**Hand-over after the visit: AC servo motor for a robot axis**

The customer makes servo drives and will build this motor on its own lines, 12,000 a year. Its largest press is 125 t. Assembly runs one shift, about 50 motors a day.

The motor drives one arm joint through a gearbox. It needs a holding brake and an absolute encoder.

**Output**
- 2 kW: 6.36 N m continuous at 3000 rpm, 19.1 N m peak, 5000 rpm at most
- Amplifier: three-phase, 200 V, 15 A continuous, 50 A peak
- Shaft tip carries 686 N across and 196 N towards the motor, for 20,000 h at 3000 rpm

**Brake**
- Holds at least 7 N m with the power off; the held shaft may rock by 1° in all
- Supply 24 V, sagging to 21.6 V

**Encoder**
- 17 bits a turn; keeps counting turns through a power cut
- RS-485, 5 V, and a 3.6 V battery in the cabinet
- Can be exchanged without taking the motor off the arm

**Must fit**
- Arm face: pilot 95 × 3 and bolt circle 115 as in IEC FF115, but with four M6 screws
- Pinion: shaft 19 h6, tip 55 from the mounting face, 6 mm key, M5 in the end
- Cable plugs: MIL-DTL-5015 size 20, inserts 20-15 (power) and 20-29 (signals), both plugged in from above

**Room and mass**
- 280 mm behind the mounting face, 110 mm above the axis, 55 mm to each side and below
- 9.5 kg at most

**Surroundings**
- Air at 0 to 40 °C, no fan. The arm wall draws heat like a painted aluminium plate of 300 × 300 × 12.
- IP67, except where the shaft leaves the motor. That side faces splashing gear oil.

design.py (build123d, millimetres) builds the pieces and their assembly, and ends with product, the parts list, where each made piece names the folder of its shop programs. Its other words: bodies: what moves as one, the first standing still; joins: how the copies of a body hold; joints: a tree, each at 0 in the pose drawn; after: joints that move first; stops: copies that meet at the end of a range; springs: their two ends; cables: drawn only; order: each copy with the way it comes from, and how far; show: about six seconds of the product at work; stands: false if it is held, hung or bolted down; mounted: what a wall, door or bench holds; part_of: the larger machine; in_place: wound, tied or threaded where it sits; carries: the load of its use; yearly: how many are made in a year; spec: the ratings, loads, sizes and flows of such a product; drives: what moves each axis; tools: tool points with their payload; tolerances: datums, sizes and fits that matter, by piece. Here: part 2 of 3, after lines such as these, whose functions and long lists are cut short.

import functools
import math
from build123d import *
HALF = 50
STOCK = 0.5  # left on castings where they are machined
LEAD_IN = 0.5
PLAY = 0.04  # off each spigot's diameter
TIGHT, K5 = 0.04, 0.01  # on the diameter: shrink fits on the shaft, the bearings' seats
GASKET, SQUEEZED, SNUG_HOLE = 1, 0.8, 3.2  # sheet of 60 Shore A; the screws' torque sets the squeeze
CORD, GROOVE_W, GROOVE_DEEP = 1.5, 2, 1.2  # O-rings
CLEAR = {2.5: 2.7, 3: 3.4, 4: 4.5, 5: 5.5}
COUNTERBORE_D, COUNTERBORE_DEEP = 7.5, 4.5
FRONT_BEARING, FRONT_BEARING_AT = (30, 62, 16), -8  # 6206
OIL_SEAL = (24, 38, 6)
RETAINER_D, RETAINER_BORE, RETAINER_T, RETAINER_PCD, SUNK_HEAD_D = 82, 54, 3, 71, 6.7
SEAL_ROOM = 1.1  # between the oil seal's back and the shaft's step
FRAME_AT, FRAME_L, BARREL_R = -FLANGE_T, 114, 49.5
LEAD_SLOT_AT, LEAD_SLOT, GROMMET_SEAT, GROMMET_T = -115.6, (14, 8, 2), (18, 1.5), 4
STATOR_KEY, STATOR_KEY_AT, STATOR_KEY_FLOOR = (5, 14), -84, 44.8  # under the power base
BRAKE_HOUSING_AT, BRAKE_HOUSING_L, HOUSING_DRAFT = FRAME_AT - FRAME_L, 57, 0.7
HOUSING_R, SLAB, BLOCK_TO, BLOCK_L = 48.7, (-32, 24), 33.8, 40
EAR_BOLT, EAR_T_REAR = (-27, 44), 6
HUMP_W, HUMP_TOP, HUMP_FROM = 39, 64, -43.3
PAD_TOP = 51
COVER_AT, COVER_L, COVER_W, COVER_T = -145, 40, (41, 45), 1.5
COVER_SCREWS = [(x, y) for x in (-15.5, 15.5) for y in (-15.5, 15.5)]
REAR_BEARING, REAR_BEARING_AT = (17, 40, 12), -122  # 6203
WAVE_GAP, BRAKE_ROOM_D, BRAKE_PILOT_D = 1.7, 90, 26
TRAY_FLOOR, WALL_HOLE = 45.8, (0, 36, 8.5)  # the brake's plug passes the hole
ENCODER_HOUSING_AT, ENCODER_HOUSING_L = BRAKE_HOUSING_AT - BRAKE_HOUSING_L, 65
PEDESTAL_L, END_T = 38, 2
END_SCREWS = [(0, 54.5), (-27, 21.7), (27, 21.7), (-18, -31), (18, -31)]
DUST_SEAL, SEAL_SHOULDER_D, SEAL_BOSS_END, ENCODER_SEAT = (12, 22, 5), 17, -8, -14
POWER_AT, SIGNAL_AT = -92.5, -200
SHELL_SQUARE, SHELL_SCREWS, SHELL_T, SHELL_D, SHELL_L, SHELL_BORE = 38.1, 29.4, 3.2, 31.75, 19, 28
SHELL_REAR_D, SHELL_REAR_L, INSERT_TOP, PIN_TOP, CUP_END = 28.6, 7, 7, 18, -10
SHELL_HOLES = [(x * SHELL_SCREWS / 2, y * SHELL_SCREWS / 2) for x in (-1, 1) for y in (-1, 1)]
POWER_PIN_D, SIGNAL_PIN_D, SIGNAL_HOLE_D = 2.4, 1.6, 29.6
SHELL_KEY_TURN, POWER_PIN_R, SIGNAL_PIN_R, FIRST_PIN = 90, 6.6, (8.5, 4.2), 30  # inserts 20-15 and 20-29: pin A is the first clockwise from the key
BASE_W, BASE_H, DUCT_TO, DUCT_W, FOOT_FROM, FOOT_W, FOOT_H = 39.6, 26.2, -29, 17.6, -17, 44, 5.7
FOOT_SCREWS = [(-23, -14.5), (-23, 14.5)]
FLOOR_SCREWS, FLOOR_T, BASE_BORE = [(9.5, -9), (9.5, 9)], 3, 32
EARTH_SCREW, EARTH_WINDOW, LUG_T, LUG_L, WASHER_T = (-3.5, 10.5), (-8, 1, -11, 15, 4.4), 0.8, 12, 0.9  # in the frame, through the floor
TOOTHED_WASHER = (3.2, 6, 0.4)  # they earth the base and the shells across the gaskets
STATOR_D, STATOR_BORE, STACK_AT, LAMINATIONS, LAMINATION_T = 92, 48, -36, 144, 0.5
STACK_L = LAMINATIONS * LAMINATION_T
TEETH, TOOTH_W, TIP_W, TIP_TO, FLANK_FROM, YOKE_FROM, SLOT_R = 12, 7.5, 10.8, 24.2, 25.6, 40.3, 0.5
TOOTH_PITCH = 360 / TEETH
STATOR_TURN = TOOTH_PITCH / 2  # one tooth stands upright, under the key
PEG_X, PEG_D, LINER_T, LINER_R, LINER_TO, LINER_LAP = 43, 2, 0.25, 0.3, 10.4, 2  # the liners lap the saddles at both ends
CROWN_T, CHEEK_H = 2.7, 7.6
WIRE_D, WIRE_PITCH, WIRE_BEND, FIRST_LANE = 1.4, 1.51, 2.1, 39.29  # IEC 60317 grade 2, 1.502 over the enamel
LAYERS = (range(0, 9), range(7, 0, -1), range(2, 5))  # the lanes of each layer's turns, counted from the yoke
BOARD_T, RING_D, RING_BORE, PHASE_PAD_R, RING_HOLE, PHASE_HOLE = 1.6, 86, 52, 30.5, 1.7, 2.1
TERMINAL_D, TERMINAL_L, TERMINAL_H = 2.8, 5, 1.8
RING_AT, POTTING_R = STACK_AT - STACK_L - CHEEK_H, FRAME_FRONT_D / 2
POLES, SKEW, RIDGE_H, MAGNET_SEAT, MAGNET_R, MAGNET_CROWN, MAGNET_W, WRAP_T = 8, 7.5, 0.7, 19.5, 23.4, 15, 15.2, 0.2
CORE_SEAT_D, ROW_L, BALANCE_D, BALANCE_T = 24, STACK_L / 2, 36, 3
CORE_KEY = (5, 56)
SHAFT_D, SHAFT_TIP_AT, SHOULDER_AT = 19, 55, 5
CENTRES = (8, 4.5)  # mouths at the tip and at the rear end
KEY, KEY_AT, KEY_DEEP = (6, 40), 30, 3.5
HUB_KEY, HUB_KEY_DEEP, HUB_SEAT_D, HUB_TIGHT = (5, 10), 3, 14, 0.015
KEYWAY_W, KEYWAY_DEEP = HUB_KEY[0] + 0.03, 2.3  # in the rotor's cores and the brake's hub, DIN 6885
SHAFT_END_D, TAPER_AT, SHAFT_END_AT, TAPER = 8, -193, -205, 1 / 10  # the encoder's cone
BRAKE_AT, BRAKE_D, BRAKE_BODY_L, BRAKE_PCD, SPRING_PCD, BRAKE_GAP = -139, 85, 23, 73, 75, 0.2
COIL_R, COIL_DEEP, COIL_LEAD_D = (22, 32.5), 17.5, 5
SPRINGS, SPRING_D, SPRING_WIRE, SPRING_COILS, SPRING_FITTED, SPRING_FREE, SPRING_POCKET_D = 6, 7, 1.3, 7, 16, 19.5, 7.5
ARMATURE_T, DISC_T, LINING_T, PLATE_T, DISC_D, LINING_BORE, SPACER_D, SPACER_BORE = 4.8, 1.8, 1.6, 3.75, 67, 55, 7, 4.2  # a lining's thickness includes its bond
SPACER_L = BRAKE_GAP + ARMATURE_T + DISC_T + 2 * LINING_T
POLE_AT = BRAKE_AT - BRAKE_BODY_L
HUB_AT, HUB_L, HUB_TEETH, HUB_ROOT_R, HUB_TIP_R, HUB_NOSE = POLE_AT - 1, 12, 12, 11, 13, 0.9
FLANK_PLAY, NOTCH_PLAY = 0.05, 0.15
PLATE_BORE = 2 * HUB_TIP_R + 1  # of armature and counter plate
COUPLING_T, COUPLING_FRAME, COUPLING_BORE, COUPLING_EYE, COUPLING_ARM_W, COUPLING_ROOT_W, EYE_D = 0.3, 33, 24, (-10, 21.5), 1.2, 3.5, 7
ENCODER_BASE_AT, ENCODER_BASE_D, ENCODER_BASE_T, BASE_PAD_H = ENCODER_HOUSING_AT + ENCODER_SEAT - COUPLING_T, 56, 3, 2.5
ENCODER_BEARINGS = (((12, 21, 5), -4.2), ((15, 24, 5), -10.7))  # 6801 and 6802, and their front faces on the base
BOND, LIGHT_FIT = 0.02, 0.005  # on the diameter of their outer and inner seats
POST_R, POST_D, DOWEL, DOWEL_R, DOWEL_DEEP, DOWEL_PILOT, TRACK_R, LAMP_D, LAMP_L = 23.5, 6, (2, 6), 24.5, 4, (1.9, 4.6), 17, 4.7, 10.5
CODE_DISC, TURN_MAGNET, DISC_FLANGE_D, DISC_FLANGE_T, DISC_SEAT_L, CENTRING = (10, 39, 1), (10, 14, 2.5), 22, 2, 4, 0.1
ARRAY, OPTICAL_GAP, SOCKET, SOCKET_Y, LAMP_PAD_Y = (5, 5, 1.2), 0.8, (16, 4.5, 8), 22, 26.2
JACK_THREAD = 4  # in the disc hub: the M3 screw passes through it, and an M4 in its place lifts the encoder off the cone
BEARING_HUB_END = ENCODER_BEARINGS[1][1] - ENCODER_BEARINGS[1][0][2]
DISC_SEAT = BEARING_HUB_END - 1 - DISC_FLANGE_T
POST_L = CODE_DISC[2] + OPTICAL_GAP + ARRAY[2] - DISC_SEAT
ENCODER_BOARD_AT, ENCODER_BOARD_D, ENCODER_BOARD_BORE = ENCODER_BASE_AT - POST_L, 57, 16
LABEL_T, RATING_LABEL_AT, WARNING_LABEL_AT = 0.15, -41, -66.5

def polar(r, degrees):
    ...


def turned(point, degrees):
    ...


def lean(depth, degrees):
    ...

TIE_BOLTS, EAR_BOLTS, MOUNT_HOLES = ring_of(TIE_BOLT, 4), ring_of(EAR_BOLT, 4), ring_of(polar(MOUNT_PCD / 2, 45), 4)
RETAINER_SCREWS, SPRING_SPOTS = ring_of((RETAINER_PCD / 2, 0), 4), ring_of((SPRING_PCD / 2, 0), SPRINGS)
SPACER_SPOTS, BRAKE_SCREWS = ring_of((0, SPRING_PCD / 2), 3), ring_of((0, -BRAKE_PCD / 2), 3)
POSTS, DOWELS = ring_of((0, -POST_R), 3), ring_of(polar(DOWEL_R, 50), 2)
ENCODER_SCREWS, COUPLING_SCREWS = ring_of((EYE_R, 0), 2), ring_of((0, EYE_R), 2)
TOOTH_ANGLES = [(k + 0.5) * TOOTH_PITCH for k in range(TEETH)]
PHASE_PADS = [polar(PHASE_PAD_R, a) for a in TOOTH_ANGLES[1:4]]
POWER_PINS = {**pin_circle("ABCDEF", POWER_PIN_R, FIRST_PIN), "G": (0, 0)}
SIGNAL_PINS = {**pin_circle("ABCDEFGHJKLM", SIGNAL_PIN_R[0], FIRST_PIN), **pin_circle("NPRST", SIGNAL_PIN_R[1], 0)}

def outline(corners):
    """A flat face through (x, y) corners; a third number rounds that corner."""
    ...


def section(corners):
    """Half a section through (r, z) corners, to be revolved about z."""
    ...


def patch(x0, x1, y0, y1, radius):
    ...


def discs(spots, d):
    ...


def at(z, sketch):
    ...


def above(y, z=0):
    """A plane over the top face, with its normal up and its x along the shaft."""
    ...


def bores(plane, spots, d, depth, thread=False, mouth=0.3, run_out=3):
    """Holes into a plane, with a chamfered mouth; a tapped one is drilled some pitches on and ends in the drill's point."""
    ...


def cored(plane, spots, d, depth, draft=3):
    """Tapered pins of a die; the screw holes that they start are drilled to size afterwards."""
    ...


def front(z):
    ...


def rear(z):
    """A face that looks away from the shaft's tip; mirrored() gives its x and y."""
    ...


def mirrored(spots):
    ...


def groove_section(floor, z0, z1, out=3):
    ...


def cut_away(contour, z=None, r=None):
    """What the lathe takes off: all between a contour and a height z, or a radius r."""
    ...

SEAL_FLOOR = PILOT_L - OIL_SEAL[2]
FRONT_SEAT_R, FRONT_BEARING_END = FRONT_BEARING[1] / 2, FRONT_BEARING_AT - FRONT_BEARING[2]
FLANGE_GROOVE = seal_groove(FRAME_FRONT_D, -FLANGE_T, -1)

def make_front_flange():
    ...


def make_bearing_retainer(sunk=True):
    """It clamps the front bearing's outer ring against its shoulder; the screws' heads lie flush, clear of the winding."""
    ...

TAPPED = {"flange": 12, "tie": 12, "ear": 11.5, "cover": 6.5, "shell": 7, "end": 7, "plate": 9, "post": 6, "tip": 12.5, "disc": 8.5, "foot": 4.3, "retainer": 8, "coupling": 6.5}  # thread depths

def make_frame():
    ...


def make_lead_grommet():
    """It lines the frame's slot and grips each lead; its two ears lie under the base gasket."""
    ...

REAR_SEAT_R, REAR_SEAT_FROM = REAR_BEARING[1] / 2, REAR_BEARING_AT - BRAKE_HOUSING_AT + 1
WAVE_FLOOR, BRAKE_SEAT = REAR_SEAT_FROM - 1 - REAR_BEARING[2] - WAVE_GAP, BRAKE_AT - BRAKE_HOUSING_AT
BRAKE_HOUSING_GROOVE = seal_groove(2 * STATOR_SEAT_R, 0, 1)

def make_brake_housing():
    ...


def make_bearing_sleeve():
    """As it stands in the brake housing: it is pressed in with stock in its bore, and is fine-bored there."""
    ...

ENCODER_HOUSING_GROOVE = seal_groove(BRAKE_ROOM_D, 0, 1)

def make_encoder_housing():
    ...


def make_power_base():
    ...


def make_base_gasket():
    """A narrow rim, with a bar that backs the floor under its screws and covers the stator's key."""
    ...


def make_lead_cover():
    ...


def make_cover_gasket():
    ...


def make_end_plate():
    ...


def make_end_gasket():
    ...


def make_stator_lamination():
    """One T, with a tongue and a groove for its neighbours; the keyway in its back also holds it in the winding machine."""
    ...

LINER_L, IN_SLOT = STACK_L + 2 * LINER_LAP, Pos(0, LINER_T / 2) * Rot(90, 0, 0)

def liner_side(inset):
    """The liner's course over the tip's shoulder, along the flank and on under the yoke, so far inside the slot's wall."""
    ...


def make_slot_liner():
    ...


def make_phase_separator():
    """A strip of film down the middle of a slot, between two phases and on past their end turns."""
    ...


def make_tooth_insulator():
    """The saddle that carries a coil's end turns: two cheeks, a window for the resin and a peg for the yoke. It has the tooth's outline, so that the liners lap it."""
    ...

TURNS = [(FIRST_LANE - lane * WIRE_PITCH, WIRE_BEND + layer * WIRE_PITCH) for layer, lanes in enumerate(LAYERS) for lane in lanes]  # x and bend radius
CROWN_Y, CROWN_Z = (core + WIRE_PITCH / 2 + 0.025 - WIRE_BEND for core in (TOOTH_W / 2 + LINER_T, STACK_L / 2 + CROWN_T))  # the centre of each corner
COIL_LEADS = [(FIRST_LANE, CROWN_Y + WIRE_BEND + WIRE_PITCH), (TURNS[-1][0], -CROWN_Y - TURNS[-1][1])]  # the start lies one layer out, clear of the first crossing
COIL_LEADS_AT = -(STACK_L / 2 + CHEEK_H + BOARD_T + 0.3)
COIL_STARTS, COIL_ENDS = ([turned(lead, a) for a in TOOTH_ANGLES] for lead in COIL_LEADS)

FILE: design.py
def wire_run(start, way, length):
    with BuildPart() as run:
        with BuildSketch(Plane(start, x_dir=(1, 0, 0), z_dir=way)):
            Circle(WIRE_D / 2)
        extrude(amount=length)
    return run.part


def wire_corner(centre, angle, bend, shift=0):
    """A quarter turn about x from the given angle on, that moves along x by shift."""
    with BuildPart() as corner:
        with BuildSketch(Plane.XZ):
            with Locations((bend, 0)):
                Circle(WIRE_D / 2)
        if shift:
            sweep(path=Edge.make_helix(4 * abs(shift), shift, bend, lefthand=shift < 0), is_frenet=True)
        else:
            revolve(axis=Axis.Z, revolution_arc=90)
    return Plane(centre, x_dir=(0, *polar(1, angle)), z_dir=(1, 0, 0)) * corner.part


def make_stator_coil():
    """Each turn moves on by one lane in its last corner, at the rear end."""
    wire, y, z, start, aside = [], CROWN_Y, CROWN_Z, COIL_LEADS_AT, WIRE_PITCH
    for (x, bend), following in zip(TURNS, [*TURNS[1:], None]):
        end = -z - (following[1] - bend) if following else COIL_LEADS_AT
        wire += [wire_run((x, y + aside + bend, start), (0, 0, 1), z - start), wire_corner((x, y + aside, z), 0, bend), wire_run((x, y + aside, z + bend), (0, -1, 0), 2 * y + aside),
                 wire_corner((x, -y, z), 90, bend), wire_run((x, -y - bend, z), (0, 0, -1), z - end)]
        if following:
            wire += [wire_corner((x, -y, end), 180, bend), wire_run((x, -y, end - bend), (0, 1, 0), 2 * y), wire_corner((x, y, -z), 270, following[1], following[0] - x)]
        start, aside = -z, 0
    with BuildPart() as coil:
        add(wire)
    return coil.part


def make_potting():
    """Resin that fills the slots and covers the end turns; the film between the turns is left out."""
    half = TOOTH_W / 2 + LINER_T
    with BuildPart() as tooth:
        for layers, first, last in ((2, 0, max(LAYERS[0])), (3, 1, max(LAYERS[2]))):
            build = layers * WIRE_PITCH + 0.05
            with BuildSketch(Plane.YZ.offset(FIRST_LANE - (last + 0.6) * WIRE_PITCH)):
                RectangleRounded(2 * (half + build), STACK_L + 2 * (CROWN_T + build), build + 1)
            extrude(amount=(last - first + 1.2) * WIRE_PITCH)
        for way in (0, 180):
            add(Rot(way, 0, 0) * at(STACK_L / 2, make_tooth_insulator()))
        lined = [liner_side(0)[0], *liner_side(LINER_T), liner_side(0)[-1]]
        extrude(outline(lined + [(x, -y, *r) for x, y, *r in reversed(lined)]), LINER_L / 2, both=True)
        for lead in COIL_LEADS:
            extrude(discs([lead], WIRE_D + 0.3), -STACK_L / 2 - CHEEK_H)
    with BuildPart() as resin:
        for way in (1, -1):
            revolve(section([(r, way * (STACK_L / 2 + h)) for r, h in ((STATOR_BORE / 2, 0), (POTTING_R, 0), (POTTING_R, CHEEK_H), (STATOR_BORE / 2, CHEEK_H))]), Axis.Z)
        side = [turned(c, -TOOTH_PITCH / 2) for c in ((STATOR_BORE / 2 - 0.4, TIP_W / 2), (TIP_TO, TIP_W / 2), (YOKE_FROM - 1, TOOTH_W / 2), (YOKE_FROM - 0.1, LINER_TO))]
        with BuildSketch(front(-STACK_L / 2)):
            with PolarLocations(0, TEETH):
                add(outline(side + [(x, -y) for x, y in reversed(side)]))
        extrude(amount=STACK_L)
        add([Rot(0, 0, angle) * tooth.part for angle in TOOTH_ANGLES], mode=Mode.SUBTRACT)
        add([Rot(0, 0, k * TOOTH_PITCH) * IN_SLOT * make_phase_separator() for k in range(TEETH)], mode=Mode.SUBTRACT)
    return max(resin.part.solids(), key=lambda solid: solid.volume)


def make_connection_ring():
    """Seen from the rear."""
    with BuildPart() as ring:
        with BuildSketch():
            Circle(RING_D / 2)
            Circle(RING_BORE / 2, mode=Mode.SUBTRACT)
            add(discs(mirrored(COIL_STARTS + COIL_ENDS), RING_HOLE), mode=Mode.SUBTRACT)
            add(discs(mirrored(PHASE_PADS), PHASE_HOLE), mode=Mode.SUBTRACT)
        extrude(amount=BOARD_T)
    return ring.part


# ---------------------------------------------------------------- rotor

# Diameter, and the station where it ends, from the tip to the rear
SHAFT_STEPS = [(SHAFT_D, SHOULDER_AT), (OIL_SEAL[0], SEAL_FLOOR - SEAL_ROOM), (FRONT_BEARING[0] + K5, FRONT_BEARING_END), (36, STACK_AT + BALANCE_T),
               (CORE_SEAT_D, STACK_AT - STACK_L - BALANCE_T - 1), (22, REAR_BEARING_AT), (REAR_BEARING[0] + K5, REAR_BEARING_AT - REAR_BEARING[2] - 1),
               (16.5, HUB_AT), (HUB_SEAT_D + HUB_TIGHT, HUB_AT - HUB_L - 3), (DUST_SEAL[0], TAPER_AT + 2), (SHAFT_END_D, SHAFT_END_AT)]
FRONT_RING_GROOVE = (14.3, FRONT_BEARING_AT, FRONT_BEARING_AT + 1.6)  # DIN 471 for a 30 shaft
HUB_RING_GROOVE = (6.7, HUB_AT - HUB_L, HUB_AT - HUB_L - 1.1)  # DIN 471 for a 14 shaft
KEYWAYS = [(*KEY, KEY_AT, SHAFT_D / 2 - KEY_DEEP), (*HUB_KEY, HUB_AT - HUB_L / 2, HUB_SEAT_D / 2 - HUB_KEY_DEEP),
           (*CORE_KEY, STACK_AT - ROW_L, CORE_SEAT_D / 2 - HUB_KEY_DEEP)]  # width, length, station, floor


def cone_r(station):
    return (SHAFT_END_D - TAPER * (TAPER_AT - station)) / 2


def shaft_outline(steps=SHAFT_STEPS):
    """From the tip to the rear end, with a lead-in at each outer corner; the last step ends in the cone."""
    corners, z0 = [], SHAFT_TIP_AT
    for before, (d, z1), after in zip([(0, 0), *steps], steps, [*steps[1:], (0, 0)]):
        r, first, last = d / 2, min(LEAD_IN, (d - before[0]) / 2), min(LEAD_IN, (d - after[0]) / 2)
        corners += [(r - first, z0), (r, z0 - first)] if first > 0 else [(r, z0)]
        corners += [(r, z1 + last), (r - last, z1)] if last > 0 else [(r, z1)]
        z0 = z1
    corners[-2:] = [(r, TAPER_AT), *[(x - SHAFT_END_D / 2 + cone_r(SHAFT_END_AT + LEAD_IN), z) for x, z in corners[-2:]]]
    return [c for k, c in enumerate(corners) if not k or math.dist(c, corners[k - 1]) > 1e-6]


def make_shaft():
    with BuildPart() as shaft:
        revolve(section([(0, SHAFT_TIP_AT), *shaft_outline(), (0, SHAFT_END_AT)]), Axis.Z)
        for groove in (FRONT_RING_GROOVE, HUB_RING_GROOVE):
            revolve(groove_section(*groove), Axis.Z, mode=Mode.SUBTRACT)
        for width, length, z, floor in KEYWAYS:
            with BuildSketch(above(floor, z)):
                SlotOverall(length, width)
            extrude(amount=width, mode=Mode.SUBTRACT)
        for plane, d, depth, mouth in ((front(SHAFT_TIP_AT), 5, TAPPED["tip"], CENTRES[0]), (rear(SHAFT_END_AT), 3, TAPPED["disc"], CENTRES[1])):
            add(bores(plane, [(0, 0)], d, depth, thread=True, mouth=0), mode=Mode.SUBTRACT)
            extrude(plane * discs([(0, 0)], mouth), -mouth / 2, taper=30, mode=Mode.SUBTRACT)
    return shaft.part


def core_outline():
    """A flat seat for each magnet, between two low ridges."""
    side = MAGNET_W / 2 + 0.1
    seat = [(MAGNET_SEAT + RIDGE_H, -side - 0.3), (MAGNET_SEAT, -side), (MAGNET_SEAT, side), (MAGNET_SEAT + RIDGE_H, side + 0.3)]
    return outline([turned(c, k * 360 / POLES) for k in range(POLES) for c in seat])


def bore_outline(d, length, lead_in=0.3):
    """A through bore with a lead-in at both mouths."""
    return [(d / 2 + lead_in, 0), (d / 2, lead_in), (d / 2, length - lead_in), (d / 2 + lead_in, length)]


def keyway(bore, turn=0):
    return Rot(0, 0, turn) * patch(-KEYWAY_W / 2, KEYWAY_W / 2, 0, bore / 2 + KEYWAY_DEEP, 0.25)


def make_rotor_core():
    """Its keyway lies half the skew off a seat, and the second core is turned end for end."""
    with BuildPart() as core:
        extrude(core_outline(), ROW_L)
        revolve(cut_away(bore_outline(CORE_SEAT_D - TIGHT, ROW_L), r=0), Axis.Z, mode=Mode.SUBTRACT)
        extrude(keyway(CORE_SEAT_D, SKEW / 2), ROW_L, mode=Mode.SUBTRACT)
    return core.part


def magnet_outline():
    with BuildSketch() as loaf:
        with Locations((MAGNET_R - MAGNET_CROWN, 0)):
            Circle(MAGNET_CROWN)
        with Locations((MAGNET_SEAT + 2, 0)):
            Rectangle(4, MAGNET_W, mode=Mode.INTERSECT)
    return loaf.sketch


def make_magnet():
    with BuildPart() as magnet:
        extrude(magnet_outline(), ROW_L)
    return magnet.part


def make_rotor_wrap():
    """Its resin fills the valleys between the crowns."""
    with BuildPart() as wrap:
        for row in range(2):
            with BuildSketch(front(-(row + 1) * ROW_L)):
                Circle(MAGNET_R + WRAP_T)
                Circle(MAGNET_R - 0.6, mode=Mode.SUBTRACT)
                with PolarLocations(0, POLES, (row - 0.5) * SKEW):
                    add(magnet_outline(), mode=Mode.SUBTRACT)
            extrude(amount=ROW_L)
    return wrap.part


def make_balance_ring():
    with BuildPart() as ring:
        Cylinder(BALANCE_D / 2, BALANCE_T, align=(Align.CENTER, Align.CENTER, Align.MIN))
        revolve(cut_away(bore_outline(CORE_SEAT_D - TIGHT, BALANCE_T), r=0), Axis.Z, mode=Mode.SUBTRACT)
    return ring.part


# ---------------------------------------------------------------- brake

BRAKE_BODY_OUTSIDE = [((BRAKE_PILOT_D - PLAY) / 2 - LEAD_IN, 2.5), ((BRAKE_PILOT_D - PLAY) / 2, 2.5 - LEAD_IN), ((BRAKE_PILOT_D - PLAY) / 2, 0),
                      (BRAKE_D / 2 - LEAD_IN, 0), (BRAKE_D / 2, -LEAD_IN), (BRAKE_D / 2, -BRAKE_BODY_L)]
BRAKE_BODY_BORE, COIL_LEAD = 19, (0, sum(COIL_R) / 2)


def make_brake_magnet_body():
    face = rear(-BRAKE_BODY_L)
    with BuildPart() as body:
        revolve(section([(BRAKE_BODY_BORE / 2, 2.5), *BRAKE_BODY_OUTSIDE, (BRAKE_BODY_BORE / 2, -BRAKE_BODY_L)]), Axis.Z)
        revolve(groove_section(COIL_R[0], -BRAKE_BODY_L, COIL_DEEP - BRAKE_BODY_L, COIL_R[1] - COIL_R[0]), Axis.Z, mode=Mode.SUBTRACT)
        add(bores(face, SPRING_SPOTS, SPRING_POCKET_D, SPRING_FITTED - BRAKE_GAP), mode=Mode.SUBTRACT)
        add(bores(face, BRAKE_SCREWS, CLEAR[4], BRAKE_BODY_L, mouth=0), mode=Mode.SUBTRACT)
        add(bores(face, SPACER_SPOTS, 4, TAPPED["plate"], thread=True), mode=Mode.SUBTRACT)
        add(bores(face, [COIL_LEAD], COIL_LEAD_D, BRAKE_BODY_L, mouth=0), mode=Mode.SUBTRACT)
    return body.part


def notches(spots, width):
    with BuildSketch() as flat:
        for x, y in spots:
            with Locations(Location((x, y), math.degrees(math.atan2(y, x))) * Pos(5, 0)):
                SlotCenterToCenter(10, width)
    return flat.sketch


def make_brake_armature():
    with BuildPart() as armature:
        with BuildSketch():
            Circle(BRAKE_D / 2)
            Circle(PLATE_BORE / 2, mode=Mode.SUBTRACT)
            add(notches(SPACER_SPOTS, SPACER_D + NOTCH_PLAY), mode=Mode.SUBTRACT)
            add(notches(BRAKE_SCREWS, 8.5), mode=Mode.SUBTRACT)
        extrude(amount=ARMATURE_T)
    return armature.part


def make_counter_plate():
    with BuildPart() as plate:
        with BuildSketch():
            Circle(BRAKE_D / 2)
            Circle(PLATE_BORE / 2, mode=Mode.SUBTRACT)
            add(notches(SPACER_SPOTS, CLEAR[4]), mode=Mode.SUBTRACT)
        extrude(amount=PLATE_T)
    return plate.part


def spline(grow=0, radial=0):
    """The hub's straight-flanked teeth, or with some play the disc's."""
    root, tip = HUB_ROOT_R + radial, HUB_TIP_R + radial
    foot, head = 1.8 + grow - lean(radial, 20), 1.1 + grow - lean(radial, 20)
    tooth = [(root, -foot, 0.4), (tip, -head, 0.4), (tip, head, 0.4), (root, foot, 0.4)]
    return [turned(c, k * 360 / HUB_TEETH) for k in range(HUB_TEETH) for c in tooth]


def make_brake_disc():
    with BuildPart() as disc:
        extrude(discs([(0, 0)], DISC_D), DISC_T)
        extrude(outline(spline(FLANK_PLAY, 0.2)), DISC_T, mode=Mode.SUBTRACT)
    return disc.part


def make_brake_lining(stock=0):
    """stock: left on the friction face, which is cut to thickness."""
    r0, r1, rows = LINING_BORE / 2, DISC_D / 2, (0, LINING_T + stock)
    with BuildPart() as lining:
        revolve(section([*[(r0 + lean(z, 2), z) for z in rows], *[(r1 - lean(z, 2), z) for z in reversed(rows)]]), Axis.Z)
    return lining.part


HUB_LEAD_IN = [(HUB_ROOT_R + 0.3, HUB_L), (HUB_TIP_R - 0.25, HUB_L - HUB_NOSE), (HUB_TIP_R + 1, HUB_L - HUB_NOSE)]  # the teeth's ends, which the disc meets first


def make_brake_hub():
    with BuildPart() as hub:
        extrude(outline(spline()), HUB_L)
        revolve(cut_away(HUB_LEAD_IN, z=HUB_L), Axis.Z, mode=Mode.SUBTRACT)
        revolve(cut_away(bore_outline(HUB_SEAT_D, HUB_L), r=0), Axis.Z, mode=Mode.SUBTRACT)
        extrude(keyway(HUB_SEAT_D), HUB_L, mode=Mode.SUBTRACT)
    return hub.part


def make_tube(bore, outside, length):
    with BuildPart() as tube:
        with BuildSketch():
            Circle(outside / 2)
            Circle(bore / 2, mode=Mode.SUBTRACT)
        extrude(amount=length)
    return tube.part


def make_brake_spacer():
    return make_tube(SPACER_BORE, SPACER_D, SPACER_L)


def make_brake_spring():
    return make_tube(SPRING_D - 2 * SPRING_WIRE, SPRING_D, SPRING_FITTED)


# ---------------------------------------------------------------- encoder

(SMALL_BEARING, SMALL_BEARING_Z), (LARGE_BEARING, LARGE_BEARING_Z) = ENCODER_BEARINGS
SMALL_SEAT_R, LARGE_SEAT_R = ((size[1] + BOND) / 2 for size in (SMALL_BEARING, LARGE_BEARING))
LAMP_TIP, BASE_BACK, BASE_FLAT = DISC_SEAT + 1.5, -BASE_PAD_H - ENCODER_BASE_T, 1 - ENCODER_BASE_D / 2
LAMP_SEAT = BEARING_HUB_END + STOCK
ENCODER_BASE_BORE = [(LARGE_SEAT_R + 0.8, BEARING_HUB_END - 0.5), (LARGE_SEAT_R, BEARING_HUB_END + 0.3), (LARGE_SEAT_R, LARGE_BEARING_Z), (SMALL_SEAT_R, LARGE_BEARING_Z), (SMALL_SEAT_R, 1 - BASE_PAD_H)]


def make_encoder_coupling():
    """A stiff frame with four slender arms, two to the housing and two to the encoder: it yields sideways and along the shaft, but not about it."""
    (x, y), half, arm = COUPLING_EYE, COUPLING_FRAME / 2, COUPLING_ARM_W / 2
    root = half - COUPLING_ROOT_W
    quarter = [(half, y + arm, 1), (x, y + arm), (x, y - arm), (root, y - arm, 1), (root, half, 1)]
    turn = 90 - math.degrees(math.atan2(y, x))
    with BuildPart() as coupling:
        with BuildSketch():
            add(outline([turned(c, turn + k * 90) for k in range(4) for c in quarter]))
            add(discs(ENCODER_SCREWS + COUPLING_SCREWS, EYE_D))
            add(discs(ENCODER_SCREWS + COUPLING_SCREWS, CLEAR[3]), mode=Mode.SUBTRACT)
            Circle(COUPLING_BORE / 2, mode=Mode.SUBTRACT)
        extrude(amount=COUPLING_T)
    return coupling.part


@functools.cache
def encoder_base_casting():
    with BuildSketch() as plate:
        Circle(ENCODER_BASE_D / 2)
        split(bisect_by=Plane.XZ.offset(-BASE_FLAT), keep=Keep.BOTTOM)
        add(notches(ENCODER_SCREWS, EYE_D + 0.5), mode=Mode.SUBTRACT)
    with BuildPart() as casting:
        extrude(at(-BASE_PAD_H, plate.sketch), -ENCODER_BASE_T, taper=3)
        extrude(at(-BASE_PAD_H, discs(COUPLING_SCREWS, EYE_D - 0.6)), BASE_PAD_H + STOCK, taper=3)
        extrude(at(BASE_BACK, discs([(0, 0)], 2 * LARGE_SEAT_R + 5)), BEARING_HUB_END - BASE_BACK, taper=1.5)
        extrude(at(BASE_BACK, discs(POSTS, POST_D + 0.6) + discs(DOWELS, POST_D - 0.6)), -BASE_BACK - POST_L - STOCK, taper=1.2)
        extrude(at(BASE_BACK, discs([(0, TRACK_R)], LAMP_D + 4)), LAMP_SEAT - BASE_BACK, taper=2)
        extrude(at(BASE_BACK, discs(COUPLING_SCREWS[:1], POST_D + 0.6)), -4.5, taper=3)
        revolve(section([(0, BEARING_HUB_END), (LARGE_SEAT_R - 0.3, BEARING_HUB_END), (LARGE_SEAT_R - 0.6, LARGE_BEARING_Z - STOCK), (SMALL_SEAT_R - 0.3, LARGE_BEARING_Z - STOCK),
                         (SMALL_SEAT_R - 0.8, -BASE_PAD_H), (0, -BASE_PAD_H)]), Axis.Z, mode=Mode.SUBTRACT)
        add(cored(rear(LAMP_SEAT), [(0, TRACK_R)], LAMP_D - 0.4, -LAMP_SEAT - BASE_PAD_H, 2), mode=Mode.SUBTRACT)
    return casting.part


def make_encoder_base():
    with BuildPart() as base:
        add(encoder_base_casting())
        revolve(cut_away(ENCODER_BASE_BORE, r=0), Axis.Z, mode=Mode.SUBTRACT)
        split(bisect_by=front(-POST_L))
        split(bisect_by=Plane.XY, keep=Keep.BOTTOM)
        add(bores(rear(-POST_L), POSTS, 2.5, TAPPED["post"], thread=True, mouth=0), mode=Mode.SUBTRACT)
        for hole in (DOWEL_PILOT, (DOWEL[0], DOWEL_DEEP)):
            add(bores(rear(-POST_L), mirrored(DOWELS), *hole, mouth=0), mode=Mode.SUBTRACT)
        add(bores(front(0), COUPLING_SCREWS, 3, TAPPED["coupling"], thread=True, mouth=0), mode=Mode.SUBTRACT)
        add(bores(front(0), [(0, TRACK_R)], LAMP_D + 0.05, -LAMP_SEAT, mouth=0), mode=Mode.SUBTRACT)
    return base.part


# The hub is the encoder's spindle; it is drawn from the base's zero
DISC_HUB_NOSE, DISC_HUB_END, DISC_SEAT_R, CONE_FLOOR = 1, DISC_SEAT - DISC_SEAT_L, (CODE_DISC[0] - CENTRING) / 2, SHAFT_END_AT - ENCODER_BASE_AT - 1.5
SMALL_JOURNAL_R, LARGE_JOURNAL_R, JOURNAL_STEP = (SMALL_BEARING[0] + LIGHT_FIT) / 2, (LARGE_BEARING[0] + LIGHT_FIT) / 2, SMALL_BEARING_Z - SMALL_BEARING[2]
DISC_HUB_JOURNALS = [(SMALL_JOURNAL_R - 0.3, DISC_HUB_NOSE), (SMALL_JOURNAL_R, DISC_HUB_NOSE - 0.3), (SMALL_JOURNAL_R, JOURNAL_STEP), (LARGE_JOURNAL_R - 0.3, JOURNAL_STEP),
                     (LARGE_JOURNAL_R, JOURNAL_STEP - 0.3), (LARGE_JOURNAL_R, BEARING_HUB_END), (LARGE_JOURNAL_R + 1.2, BEARING_HUB_END),
                     (LARGE_JOURNAL_R + 1.2, DISC_SEAT + DISC_FLANGE_T), (DISC_FLANGE_D / 2, DISC_SEAT + DISC_FLANGE_T)]
DISC_HUB_SEAT = [(DISC_SEAT_R - 0.3, DISC_HUB_END), (DISC_SEAT_R, DISC_HUB_END + 0.3), (DISC_SEAT_R, DISC_SEAT), (DISC_FLANGE_D / 2, DISC_SEAT)]

DISC_HUB_BORE = [(cone_r(ENCODER_BASE_AT + DISC_HUB_NOSE) + 0.3, DISC_HUB_NOSE), *[(cone_r(ENCODER_BASE_AT + z), z) for z in (DISC_HUB_NOSE - 0.3, CONE_FLOOR)], (JACK_THREAD / 2, CONE_FLOOR)]


def make_disc_hub():
    with BuildPart() as hub:
        revolve(section([*DISC_HUB_SEAT, *DISC_HUB_JOURNALS[::-1], *DISC_HUB_BORE, (JACK_THREAD / 2, DISC_HUB_END)]), Axis.Z)
    return hub.part


def make_encoder_board():
    """Seen from the rear."""
    with BuildPart() as board:
        with BuildSketch():
            Circle(ENCODER_BOARD_D / 2)
            Circle(ENCODER_BOARD_BORE / 2, mode=Mode.SUBTRACT)
            add(discs(POSTS, CLEAR[2.5]), mode=Mode.SUBTRACT)
            add(discs(mirrored(DOWELS), DOWEL[0] + 0.1), mode=Mode.SUBTRACT)
        extrude(amount=BOARD_T)
    return board.part


# ---------------------------------------------------------------- bought parts

def make_cap_screw(d, length):
    head, key = {3: (5.5, 2.5), 4: (7, 3), 5: (8.5, 4)}[d]
    with BuildPart() as screw:
        revolve(section([(0, -length), (0.38 * d, -length), (d / 2, 0.12 * d - length), (d / 2, 0), (head / 2, 0), (head / 2, 0.9 * d), (0.45 * head, d), (0, d)]), Axis.Z)
        with BuildSketch(front(d)):
            RegularPolygon(key / 2, 6, major_radius=False)
        extrude(amount=-0.55 * d, mode=Mode.SUBTRACT)
    return screw.part


def make_pan_screw(d, length):
    head, high = {2.5: (5, 2.1), 3: (5.6, 2.4), 4: (8, 3.1)}[d]
    with BuildPart() as screw:
        revolve(section([(0, -length), (0.38 * d, -length), (d / 2, 0.12 * d - length), (d / 2, 0), (head / 2, 0), (head / 2, high, 0.55 * high), (0, high)]), Axis.Z)
        for angle in (0, 90):
            with BuildSketch(Plane.XZ.rotated((0, 0, angle))):
                Polygon((-d / 2, high), (-d / 6, high / 3), (d / 6, high / 3), (d / 2, high), align=None)
            extrude(amount=0.12 * d, both=True, mode=Mode.SUBTRACT)
    return screw.part


def make_sunk_screw(d, length):
    with BuildPart() as screw:
        revolve(section([(0, -length), (0.4 * d, -length), (d / 2, 0.1 * d - length), (d / 2, (d - SUNK_HEAD_D) / 2), (SUNK_HEAD_D / 2, 0), (0, 0)]), Axis.Z)
        with BuildSketch():
            RegularPolygon(d / 3, 6, major_radius=False)
        extrude(amount=-0.44 * d, mode=Mode.SUBTRACT)
    return screw.part


def make_toothed_washer(bore, outside, thick):
    with BuildPart() as washer:
        with BuildSketch():
            Circle(outside / 2)
            Circle(bore / 2, mode=Mode.SUBTRACT)
            with PolarLocations(outside / 2, 9):
                Rectangle(1.2, 0.5, mode=Mode.SUBTRACT)
        extrude(amount=thick)
    return washer.part


def make_dowel(d, length):
    with BuildPart() as dowel:
        Cylinder(d / 2, length, align=(Align.CENTER, Align.CENTER, Align.MIN))
        chamfer(dowel.edges().filter_by(GeomType.CIRCLE), d / 10)
    return dowel.part


def make_phase_terminal():
    """A crimp barrel that lies along x, on a pin through the board."""
    with BuildPart() as terminal:
        extrude(at(-BOARD_T, discs([(0, 0)], PHASE_HOLE - 0.1)), BOARD_T + TERMINAL_H)
        with BuildSketch(Plane.YZ.offset(-1.5)):
            with Locations((0, TERMINAL_H)):
                Circle(TERMINAL_D / 2)
        extrude(amount=TERMINAL_L + 1.5)
    return terminal.part


def make_bearing_ring(size, outer):
    """The outer ring comes with both shields and the row of balls, which is drawn as one ring."""
    (bore, outside, width), c = size, 0.3
    pitch_r, ball = (bore + outside) / 4, 0.3 * (outside - bore)
    land, lip = pitch_r + 0.3 * ball, pitch_r - 0.3 * ball
    with BuildPart() as ring:
        if outer:
            half = [(outside / 2, c), (outside / 2 - c, 0), (land, 0), (land, c), (lip + 0.2, c), (lip + 0.2, min(1.1, width / 6)), (land, min(1.1, width / 6))]
            revolve(section(half + [(r, width - z) for r, z in reversed(half)]), Axis.Z)
            with Locations((0, 0, width / 2)):
                Torus(pitch_r, ball / 2)
        else:
            revolve(section([(bore / 2, c), (bore / 2 + c, 0), (lip, 0), (lip, width), (bore / 2 + c, width), (bore / 2, width - c)]), Axis.Z)
            with Locations((0, 0, width / 2)):
                Torus(pitch_r, ball / 2 + 0.02, mode=Mode.SUBTRACT)
    return ring.part


def make_lip_seal(bore, outside, width):
    """ISO 6194 type 1; its open side lies at z = width."""
    r0, r1 = bore / 2, outside / 2
    with BuildPart() as seal:
        revolve(section([(r0 + 0.6, 0), (r1 - 0.3, 0), (r1, 0.3), (r1, width), (r1 - 1.4, width), (r1 - 1.4, 1.6), (r0 + 2, 1.6), (r0 + 2, width - 0.8),
                         (r0 + 0.6, width - 0.8), (r0 - 0.15, width - 1.6), (r0 - 0.15, width - 2.2), (r0 + 0.6, 2)]), Axis.Z)
    return seal.part


def make_o_ring(bore):
    with BuildPart() as ring:
        Torus((bore + CORD) / 2, CORD / 2)
    return ring.part


def make_retaining_ring(groove_r, width, thick):
    """DIN 471."""
    lug_r, lug = groove_r + 0.65 * width, 0.5 * width
    with BuildPart() as ring:
        with BuildSketch():
            with Locations((0, -0.2 * width)):
                Circle(groove_r + 0.75 * width)
            Circle(groove_r, mode=Mode.SUBTRACT)
            eyes = [polar(lug_r, 90 + side * math.degrees((1 + lug) / lug_r)) for side in (-1, 1)]
            add(discs(eyes, 2 * lug))
            add(discs(eyes, 0.8 * lug), mode=Mode.SUBTRACT)
            with Locations((0, groove_r)):
                Rectangle(2.4, 3 * width, mode=Mode.SUBTRACT)
        extrude(amount=thick)
    return ring.part


def make_wave_spring():
    """Three waves with a gap, drawn a little into each face that it presses."""
    thick, r0, r1 = 0.5, REAR_SEAT_R - 3.4, REAR_SEAT_R - 0.4
    with BuildPart() as spring:
        rows = [(a, (WAVE_GAP - thick) / 2 + (WAVE_GAP - thick + 0.08) / 2 * math.sin(math.radians(3 * a))) for a in range(10, 360, 10)]
        loft([Rot(0, 0, a) * section([(r0, z), (r1, z), (r1, z + thick), (r0, z + thick)]) for a, z in rows])
    return spring.part


def make_key(width, length):
    with BuildPart() as key:
        with BuildSketch():
            SlotOverall(length, width)
        extrude(amount=width)
    return key.part


def make_receptacle(pins, pin_d):
    r, pitch, top = SHELL_D / 2, 25.4 / 18, SHELL_T + SHELL_L
    thread = [c for k in range(11) for c in ((r, SHELL_T + 3 + k * pitch), (r, SHELL_T + 3.2 + k * pitch), (r - 0.75, SHELL_T + 3.1 + (k + 0.5) * pitch))]
    with BuildPart() as shell:
        extrude(patch(-SHELL_SQUARE / 2, SHELL_SQUARE / 2, -SHELL_SQUARE / 2, SHELL_SQUARE / 2, 4), SHELL_T)
        revolve(section([(0, -SHELL_REAR_L), (SHELL_REAR_D / 2, -SHELL_REAR_L), (SHELL_REAR_D / 2, SHELL_T), (r - 0.8, SHELL_T), (r - 0.8, SHELL_T + 2.4), *thread,
                         (r - 0.75, top), (SHELL_BORE / 2 + 0.3, top), (SHELL_BORE / 2, top - 0.3), (SHELL_BORE / 2, INSERT_TOP), (0, INSERT_TOP)]), Axis.Z)
        extrude(at(INSERT_TOP, Rot(0, 0, SHELL_KEY_TURN) * patch(SHELL_BORE / 2 - 1.2, SHELL_BORE / 2 + 0.3, -1.2, 1.2, 0.3)), top - INSERT_TOP - 1.5)  # the plug's key
        extrude(discs(SHELL_HOLES, SNUG_HOLE), SHELL_T, mode=Mode.SUBTRACT)
        extrude(at(-SHELL_REAR_L, discs(pins.values(), pin_d)), SHELL_REAR_L + INSERT_TOP, mode=Mode.SUBTRACT)
    return shell.part


def make_pin(d):
    with BuildPart() as pin:
        revolve(section([(0, CUP_END), (d / 2, CUP_END), (d / 2, PIN_TOP, 0.45 * d), (0, PIN_TOP)]), Axis.Z)
    return pin.part


def make_receptacle_gasket():
    with BuildPart() as gasket:
        extrude(patch(-SHELL_SQUARE / 2, SHELL_SQUARE / 2, -SHELL_SQUARE / 2, SHELL_SQUARE / 2, 4), GASKET)
        extrude(discs([(0, 0)], SHELL_D), GASKET, mode=Mode.SUBTRACT)
        extrude(discs(SHELL_HOLES, SNUG_HOLE), GASKET, mode=Mode.SUBTRACT)
    return gasket.part


def make_earth_lug():
    with BuildPart() as lug:
        with BuildSketch():
            Circle(4)
            with Locations((0, -5.5)):
                Rectangle(3.6, 7)
            Circle(2.15, mode=Mode.SUBTRACT)
        extrude(amount=LUG_T)
        with Locations((0, 2.5 - LUG_L, 2.05)):
            Cylinder(2, 5, rotation=(90, 0, 0))
    return lug.part


def make_wall_grommet():
    """Slit, so that it goes over the leads once their plug is through the wall; the slit is drawn shut."""
    waist, back = WALL_HOLE[2] / 2 - 0.2, -4
    with BuildPart() as grommet:
        revolve(section([(2, STOCK + 1), (waist - 0.2, STOCK + 1), (waist + 0.7, STOCK), (waist, STOCK), (waist, back), (waist + 1, back), (waist + 1, back - 1, 0.5), (2, back - 1)]), Axis.Z)
    return grommet.part


def make_lamp():
    with BuildPart() as lamp:
        revolve(section([(0, 0), (LAMP_D / 2, 0), (LAMP_D / 2, -LAMP_L, 2), (0, -LAMP_L)]), Axis.Z)
    return lamp.part


def make_block(length, width, high):
    with BuildPart() as block:
        extrude(patch(-length / 2, length / 2, -width / 2, width / 2, min(2, width / 12)), high)
    return block.part


def make_warning_label():
    with BuildPart() as label:
        extrude(Plane.YZ * outline([(-8, -7.5, 0.6), (7, 0, 0.6), (-8, 7.5, 0.6)]), -HALF - 1)
        Cylinder(BARREL_R + LABEL_T, 20, mode=Mode.INTERSECT)
        Cylinder(BARREL_R, 20, mode=Mode.SUBTRACT)
    return label.part


# ---------------------------------------------------------------- places

AXIS = Plane((0, 0, HALF), x_dir=(0, 1, 0), z_dir=(1, 0, 0)).location


def forward(z, spot=(0, 0), turn=0):
    return AXIS * Pos(*spot, z) * Rot(0, 0, turn)


def backward(z, spot=(0, 0), turn=0):
    return forward(0, spot, turn) * rear(z).location


def on_top(z, high, spot=(0, 0)):
    return Pos(z + spot[0], spot[1], HALF + high)


SINK = (GASKET - SQUEEZED) / 2
BASE_ON, END_AT = HALF + SQUEEZED, ENCODER_HOUSING_AT - ENCODER_HOUSING_L
POWER_ON, SIGNAL_ON, COVER_ON = BASE_ON + BASE_H + SQUEEZED, HUMP_TOP + SQUEEZED, PAD_TOP + SQUEEZED
ARMATURE_AT = POLE_AT - BRAKE_GAP
DISC_AT, PLATE_AT, CODE_DISC_AT = ARMATURE_AT - ARMATURE_T - LINING_T, POLE_AT - SPACER_L, ENCODER_BASE_AT + DISC_SEAT
PLUG, PLUG_AT = (6, 13, 4.5), COVER_AT - 7
COIL_ANGLES = [angle + STATOR_TURN for angle in TOOTH_ANGLES]
MAGNET_ANGLES = [(row - 0.5) * SKEW + k * 360 / POLES for row in range(2) for k in range(POLES)]
TERMINALS = [(turned(pad, STATOR_TURN), way) for pad, way in zip(PHASE_PADS, (130, 80, 50))]  # each with the way that its barrel points
SHELL_SEATS = [(z, high + SHELL_T, spot) for z, high in ((POWER_AT, POWER_ON), (SIGNAL_AT, SIGNAL_ON)) for spot in SHELL_HOLES]
FLOOR_SEATS = [(POWER_AT, BASE_ON + FLOOR_T, spot) for spot in FLOOR_SCREWS]

if __name__ == "__main__":
    lamination, liner, insulator, coil = make_stator_lamination(), make_slot_liner(), make_tooth_insulator(), make_stator_coil()
    core, magnet, balance_ring, lining = make_rotor_core(), make_magnet(), make_balance_ring(), make_brake_lining()
    spring, spacer, shell_gasket = make_brake_spring(), make_brake_spacer(), make_receptacle_gasket()
    power_pin, signal_pin = make_pin(POWER_PIN_D), make_pin(SIGNAL_PIN_D)
    m4x16, m4x20, m4x30, m5x50 = make_cap_screw(4, 16), make_cap_screw(4, 20), make_cap_screw(4, 30), make_cap_screw(5, 50)
    m3x6, m3x8, m3x10, board_screw, sunk_screw = make_pan_screw(3, 6), make_pan_screw(3, 8), make_pan_screw(3, 10), make_pan_screw(2.5, 6), make_sunk_screw(3, 10)
    separator, terminal, dowel = make_phase_separator(), make_phase_terminal(), make_dowel(*DOWEL)
    toothed_washer = make_toothed_washer(*TOOTHED_WASHER)
    assembly = Compound(children=[
        forward(FRAME_AT) * make_frame(),  # Frame-1
        forward(0) * make_front_flange(),  # Front flange-1
        forward(BRAKE_HOUSING_AT) * make_brake_housing(),  # Brake housing-1
        forward(ENCODER_HOUSING_AT) * make_encoder_housing(),  # Encoder housing-1
        backward(END_AT + SINK) * make_end_gasket(),  # End gasket-1
        backward(END_AT - SQUEEZED) * make_end_plate(),  # End plate-1
        on_top(POWER_AT, HALF - SINK) * make_base_gasket(),  # Base gasket-1
        on_top(POWER_AT, BASE_ON) * make_power_base(),  # Power base-1
        on_top(COVER_AT, PAD_TOP - SINK) * make_cover_gasket(),  # Cover gasket-1
        on_top(COVER_AT, COVER_ON) * make_lead_cover(),  # Lead cover-1
        forward(sum(FLANGE_GROOVE[1:]) / 2) * make_o_ring(88.5),  # Flange O-ring-1
        forward(BRAKE_HOUSING_AT + sum(BRAKE_HOUSING_GROOVE[1:]) / 2) * make_o_ring(89.5),  # Frame O-ring-1
        forward(ENCODER_HOUSING_AT + sum(ENCODER_HOUSING_GROOVE[1:]) / 2) * make_o_ring(87.5),  # Encoder O-ring-1
        forward(SEAL_FLOOR) * make_lip_seal(*OIL_SEAL),  # Oil seal-1
        forward(ENCODER_HOUSING_AT - DUST_SEAL[2]) * make_lip_seal(*DUST_SEAL),  # Dust seal-1
        *[forward(STACK_AT - (k + 1) * LAMINATION_T, turn=a) * lamination for a in COIL_ANGLES for k in range(LAMINATIONS)],  # Stator lamination
        *[forward(STACK_AT - ROW_L, turn=a) * Rot(way, 0, 0) * liner for a in COIL_ANGLES for way in (0, 180)],  # Slot liner
        *[forward(STACK_AT, turn=a) * insulator for a in COIL_ANGLES],  # Tooth insulator
        *[forward(STACK_AT - STACK_L, turn=a) * Rot(180, 0, 0) * insulator for a in COIL_ANGLES],  # Tooth insulator
        *[forward(STACK_AT - ROW_L, turn=a) * coil for a in COIL_ANGLES],  # Stator coil
        *[forward(STACK_AT - ROW_L, turn=a) * IN_SLOT * separator for a in TOOTH_ANGLES],  # Phase separator
        forward(STACK_AT - ROW_L, turn=STATOR_TURN) * make_potting(),  # Potting-1
        backward(RING_AT, turn=STATOR_TURN) * make_connection_ring(),  # Connection ring-1
        *[backward(RING_AT - BOARD_T, spot, way + 180) * terminal for spot, way in TERMINALS],  # Phase terminal
        on_top(STATOR_KEY_AT, STATOR_KEY_FLOOR) * make_key(*STATOR_KEY),  # Stator key-1
        on_top(LEAD_SLOT_AT, HALF) * make_lead_grommet(),  # Lead grommet-1
        forward(BRAKE_HOUSING_AT, WALL_HOLE[:2]) * make_wall_grommet(),  # Wall grommet-1
        forward(0) * make_shaft(),  # Shaft-1
        on_top(KEY_AT, KEYWAYS[0][3]) * make_key(*KEY),  # Shaft key-1
        on_top(*KEYWAYS[2][2:]) * make_key(*CORE_KEY),  # Core key-1
        *[face(STACK_AT - ROW_L, turn=way * SKEW / 2) * core for face, way in ((forward, -1), (backward, 1))],  # Rotor core
        *[forward(STACK_AT - (k // POLES + 1) * ROW_L, turn=a) * magnet for k, a in enumerate(MAGNET_ANGLES)],  # Rotor magnet
        forward(STACK_AT) * make_rotor_wrap(),  # Rotor wrap-1
        *[forward(z) * balance_ring for z in (STACK_AT, STACK_AT - STACK_L - BALANCE_T)],  # Balance ring
        backward(FRONT_BEARING_AT) * make_bearing_ring(FRONT_BEARING, False),  # Front bearing inner ring-1
        backward(FRONT_BEARING_AT) * make_bearing_ring(FRONT_BEARING, True),  # Front bearing outer ring-1
        backward(REAR_BEARING_AT) * make_bearing_ring(REAR_BEARING, False),  # Rear bearing inner ring-1
        backward(REAR_BEARING_AT) * make_bearing_ring(REAR_BEARING, True),  # Rear bearing outer ring-1
        forward(FRONT_BEARING_AT) * make_retaining_ring(FRONT_RING_GROOVE[0], 3.7, 1.5),  # Shaft retaining ring-1
        backward(FRONT_BEARING_END) * make_bearing_retainer(),  # Bearing retainer-1
        forward(BRAKE_HOUSING_AT + WAVE_FLOOR) * make_bearing_sleeve(),  # Bearing sleeve-1
        forward(BRAKE_HOUSING_AT + WAVE_FLOOR) * make_wave_spring(),  # Wave spring-1
        forward(BRAKE_AT) * make_brake_magnet_body(),  # Brake magnet body-1
        forward(POLE_AT + 0.5) * make_tube(2 * COIL_R[0] + 0.2, 2 * COIL_R[1] - 0.2, COIL_DEEP - 0.5),  # Brake coil-1
        *[forward(ARMATURE_AT, spot) * spring for spot in SPRING_SPOTS],  # Brake spring
        *[backward(POLE_AT, spot) * spacer for spot in SPACER_SPOTS],  # Brake spacer
        backward(ARMATURE_AT) * make_brake_armature(),  # Brake armature-1
        backward(DISC_AT) * make_brake_disc(),  # Brake disc-1
        forward(DISC_AT) * lining,  # Brake lining-1
        backward(DISC_AT - DISC_T) * lining,  # Brake lining-2
        backward(PLATE_AT) * make_counter_plate(),  # Counter plate-1
        backward(HUB_AT) * make_brake_hub(),  # Brake hub-1
        on_top(KEYWAYS[1][2], KEYWAYS[1][3]) * make_key(*HUB_KEY),  # Hub key-1
        backward(HUB_AT - HUB_L) * make_retaining_ring(HUB_RING_GROOVE[0], 2.3, 1),  # Hub retaining ring-1
        on_top(PLUG_AT, TRAY_FLOOR) * make_block(*PLUG),  # Brake plug-1
        forward(ENCODER_BASE_AT) * make_encoder_base(),  # Encoder base-1
        forward(ENCODER_BASE_AT) * make_encoder_coupling(),  # Encoder coupling-1
        forward(ENCODER_BASE_AT + LAMP_TIP + LAMP_L, (0, TRACK_R)) * make_lamp(),  # Encoder lamp-1
        *[backward(ENCODER_BOARD_AT + DOWEL_DEEP, spot) * dowel for spot in DOWELS],  # Board dowel
        backward(ENCODER_BASE_AT + SMALL_BEARING_Z) * make_bearing_ring(SMALL_BEARING, False),  # Encoder front bearing inner ring-1
        backward(ENCODER_BASE_AT + SMALL_BEARING_Z) * make_bearing_ring(SMALL_BEARING, True),  # Encoder front bearing outer ring-1
        backward(ENCODER_BASE_AT + LARGE_BEARING_Z) * make_bearing_ring(LARGE_BEARING, False),  # Encoder rear bearing inner ring-1
        backward(ENCODER_BASE_AT + LARGE_BEARING_Z) * make_bearing_ring(LARGE_BEARING, True),  # Encoder rear bearing outer ring-1
        forward(ENCODER_BASE_AT) * make_disc_hub(),  # Disc hub-1
        backward(CODE_DISC_AT) * make_tube(*CODE_DISC),  # Code disc-1
        backward(CODE_DISC_AT - CODE_DISC[2]) * make_tube(*TURN_MAGNET),  # Turn count magnet-1
        backward(ENCODER_BOARD_AT) * make_encoder_board(),  # Encoder board-1
        forward(ENCODER_BOARD_AT, (0, TRACK_R)) * make_block(*ARRAY),  # Photodiode array-1
        backward(ENCODER_BOARD_AT - BOARD_T, (0, SOCKET_Y)) * make_block(*SOCKET),  # Encoder plug-1
        on_top(POWER_AT, POWER_ON - SQUEEZED - SINK) * shell_gasket,  # Receptacle gasket-1
        on_top(SIGNAL_AT, HUMP_TOP - SINK) * shell_gasket,  # Receptacle gasket-2
        on_top(POWER_AT, POWER_ON) * make_receptacle(POWER_PINS, POWER_PIN_D),  # Power receptacle-1
        *[on_top(POWER_AT, POWER_ON, spot) * power_pin for spot in POWER_PINS.values()],  # Power pin
        on_top(SIGNAL_AT, SIGNAL_ON) * make_receptacle(SIGNAL_PINS, SIGNAL_PIN_D),  # Encoder receptacle-1
        *[on_top(SIGNAL_AT, SIGNAL_ON, spot) * signal_pin for spot in SIGNAL_PINS.values()],  # Signal pin
        on_top(POWER_AT, HALF, EARTH_SCREW) * make_earth_lug(),  # Earth lug-1
        on_top(POWER_AT, HALF + LUG_T, EARTH_SCREW) * make_tube(4.1, 7.6, WASHER_T),  # Earth lock washer-1
        on_top(POWER_AT, HALF + LUG_T + WASHER_T, EARTH_SCREW) * make_pan_screw(4, 6),  # Earth screw-1
        *[on_top(*seat) * toothed_washer for seat in SHELL_SEATS + FLOOR_SEATS],  # Toothed washer
        *[backward(FRONT_BEARING_END - RETAINER_T, spot) * sunk_screw for spot in RETAINER_SCREWS],  # Retainer screw, thread lock
        *[forward(ENCODER_BASE_AT + COUPLING_T, spot) * m3x6 for spot in COUPLING_SCREWS],  # Coupling screw, thread lock
        *[forward(-COUNTERBORE_DEEP, spot) * m4x16 for spot in TIE_BOLTS],  # Housing screw, thread lock
        *[backward(ENCODER_HOUSING_AT - EAR_T_REAR, spot) * m4x16 for spot in EAR_BOLTS],  # Housing screw, thread lock
        *[backward(BRAKE_HOUSING_AT - BLOCK_L, spot) * m5x50 for spot in TIE_BOLTS],  # Tie bolt, thread lock
        *[backward(POLE_AT, spot) * m4x30 for spot in BRAKE_SCREWS],  # Brake screw, thread lock
        *[backward(PLATE_AT - PLATE_T, spot) * m4x20 for spot in SPACER_SPOTS],  # Plate screw, thread lock
        backward(ENCODER_BASE_AT + DISC_HUB_END) * make_cap_screw(3, 20),  # Disc screw, thread lock-1
        *[backward(ENCODER_BOARD_AT - BOARD_T, spot) * board_screw for spot in POSTS],  # Board screw, thread lock
        *[backward(END_AT - SQUEEZED - END_T, spot) * m3x8 for spot in END_SCREWS],  # Cover screw, thread lock
        *[on_top(COVER_AT, COVER_ON + COVER_T, spot) * m3x8 for spot in COVER_SCREWS],  # Cover screw, thread lock
        *[backward(ENCODER_BASE_AT, spot) * m3x6 for spot in ENCODER_SCREWS],  # Coupling screw, thread lock
        *[on_top(z, high + TOOTHED_WASHER[2], spot) * m3x8 for z, high, spot in FLOOR_SEATS],  # Base screw, thread lock
        *[on_top(POWER_AT, BASE_ON + FOOT_H, spot) * m3x10 for spot in FOOT_SCREWS],  # Foot screw, thread lock
        *[on_top(z, high + TOOTHED_WASHER[2], spot) * m3x10 for z, high, spot in SHELL_SEATS],  # Receptacle screw, thread lock
        on_top(RATING_LABEL_AT, HALF) * make_block(36, 25, LABEL_T),  # Rating label-1
        backward(END_AT - SQUEEZED - END_T, (0, 2)) * make_block(25, 36, LABEL_T),  # Encoder label-1
        forward(WARNING_LABEL_AT) * make_warning_label(),  # Warning label-1
    ])

MADE = {  # material, finish
    "Frame": ("aluminium 6063-T6", "black paint"),
    "Front flange": ("aluminium A380", "black paint"),
    "Brake housing": ("aluminium A380", "black paint"),
    "Encoder housing": ("aluminium A380", "black paint"),
    "Power base": ("aluminium A380", "black paint"),
    "End plate": ("steel DC01", "black paint"),
    "Lead cover": ("steel DC01", "black paint"),
    "End gasket": ("rubber HNBR", "black rubber"),
    "Base gasket": ("rubber HNBR", "black rubber"),
    "Cover gasket": ("rubber HNBR", "black rubber"),
    "Lead grommet": ("silicone", "#b5482a rubber"),
    "Stator lamination": ("electrical steel M400-50A", "steel"),
    "Slot liner": ("PET", "white plastic"),  # class F film with aramid paper on both faces
    "Phase separator": ("PET", "white plastic"),  # the same film
    "Tooth insulator": ("PPS-GF40", "#d9d2b8 plastic"),
    "Stator coil": ("copper", "copper"),
    "Connection ring": ("FR4", "green plastic"),
    "Shaft": ("steel C45", "steel"),
    "Rotor core": ("sintered steel", "steel"),  # a soft magnetic iron with phosphorus
    "Balance ring": ("brass C360", "brass"),
    "Bearing retainer": ("mild steel S235", "zinc steel"),
    "Bearing sleeve": ("structural steel S355", "steel"),
    "Brake magnet body": ("mild steel S235", "zinc steel"),
    "Brake spring": ("spring steel", "steel"),
    "Brake spacer": ("free-cutting steel 11SMnPb30", "blackened steel"),
    "Brake armature": ("mild steel S235", "blackened steel"),
    "Brake disc": ("steel DC01", "blackened steel"),
    "Brake lining": ("bakelite", "#4a3a2c plastic"),  # a phenolic friction compound for holding brakes, static friction 0.35 to 0.45 (SAE J866 class FF)
    "Counter plate": ("mild steel S235", "blackened steel"),
    "Brake hub": ("sintered steel", "steel"),
    "Encoder base": ("aluminium A380", "aluminium"),
    "Encoder coupling": ("stainless spring steel 301", "steel"),
    "Disc hub": ("stainless steel 303", "steel"),
    "Encoder board": ("FR4", "green plastic"),
}
SHOP_PIECES = {name: {"folder": name.lower().replace(" ", "_"), "material": material, "finish": finish} for name, (material, finish) in MADE.items()}
SHOP_PIECES["Stator coil"]["flexible"] = True  # winding wire
POWER_RECEPTACLE = "sealed receptacle MS3102E20-15P, 7 pins of 23 A, 500 V"
ENCODER_RECEPTACLE = "sealed receptacle MS3102E20-29P, 17 pins of 13 A"
BEARING_6206 = "shielded deep-groove ball bearing 6206-2Z C3 30x62x16, urea grease"
BEARING_6203 = "shielded deep-groove ball bearing 6203-2Z C3 17x40x12, urea grease"
BOUGHT = {
    "Flange O-ring": {"bought": "ORING 88.5x1.5", "material": "rubber HNBR"},
    "Frame O-ring": {"bought": "ORING 89.5x1.5", "material": "rubber HNBR"},
    "Encoder O-ring": {"bought": "ORING 87.5x1.5", "material": "rubber HNBR"},
    "Oil seal": {"bought": "radial shaft seal 24x38x6 FKM", "material": "rubber FKM", "finish": "#4a2c20 rubber", "grams": 9},
    "Dust seal": {"bought": "radial shaft seal 12x22x5 FKM, lip packed with grease", "material": "rubber FKM", "finish": "#4a2c20 rubber", "grams": 3},
    "Shaft key": {"bought": "parallel key DIN 6885 A 6x6x40", "material": "steel C45", "finish": "steel"},
    "Hub key": {"bought": "parallel key DIN 6885 A 5x5x10", "material": "steel C45", "finish": "steel"},
    "Core key": {"bought": "parallel key DIN 6885 A 5x5x56", "material": "steel C45", "finish": "steel"},
    "Stator key": {"bought": "parallel key DIN 6885 A 5x5x14", "material": "steel C45", "finish": "steel"},
    "Wall grommet": {"bought": "slit grommet, bore 4, for an 8.5 hole in a 4.5 wall", "material": "silicone", "finish": "black rubber"},
    "Rotor magnet": {"bought": "sintered NdFeB N48SH loaf magnet 36x15.2x3.9, crown R15, nickel plated", "finish": "nickel", "grams": 13.3},
    "Potting": {"bought": "two-part epoxy potting resin, alumina filled, class F", "finish": "#b9852f plastic", "grams": 175},
    "Rotor wrap": {"bought": "aramid roving in epoxy, wound 0.2 thick", "material": "fabric", "finish": "#c9a227 plastic", "grams": 6},
    "Front bearing inner ring": {"bought": BEARING_6206, "finish": "steel", "grams": 65},
    "Front bearing outer ring": {"bought": BEARING_6206, "finish": "steel", "grams": 135},
    "Rear bearing inner ring": {"bought": BEARING_6203, "material": "bearing steel 100Cr6", "finish": "steel"},
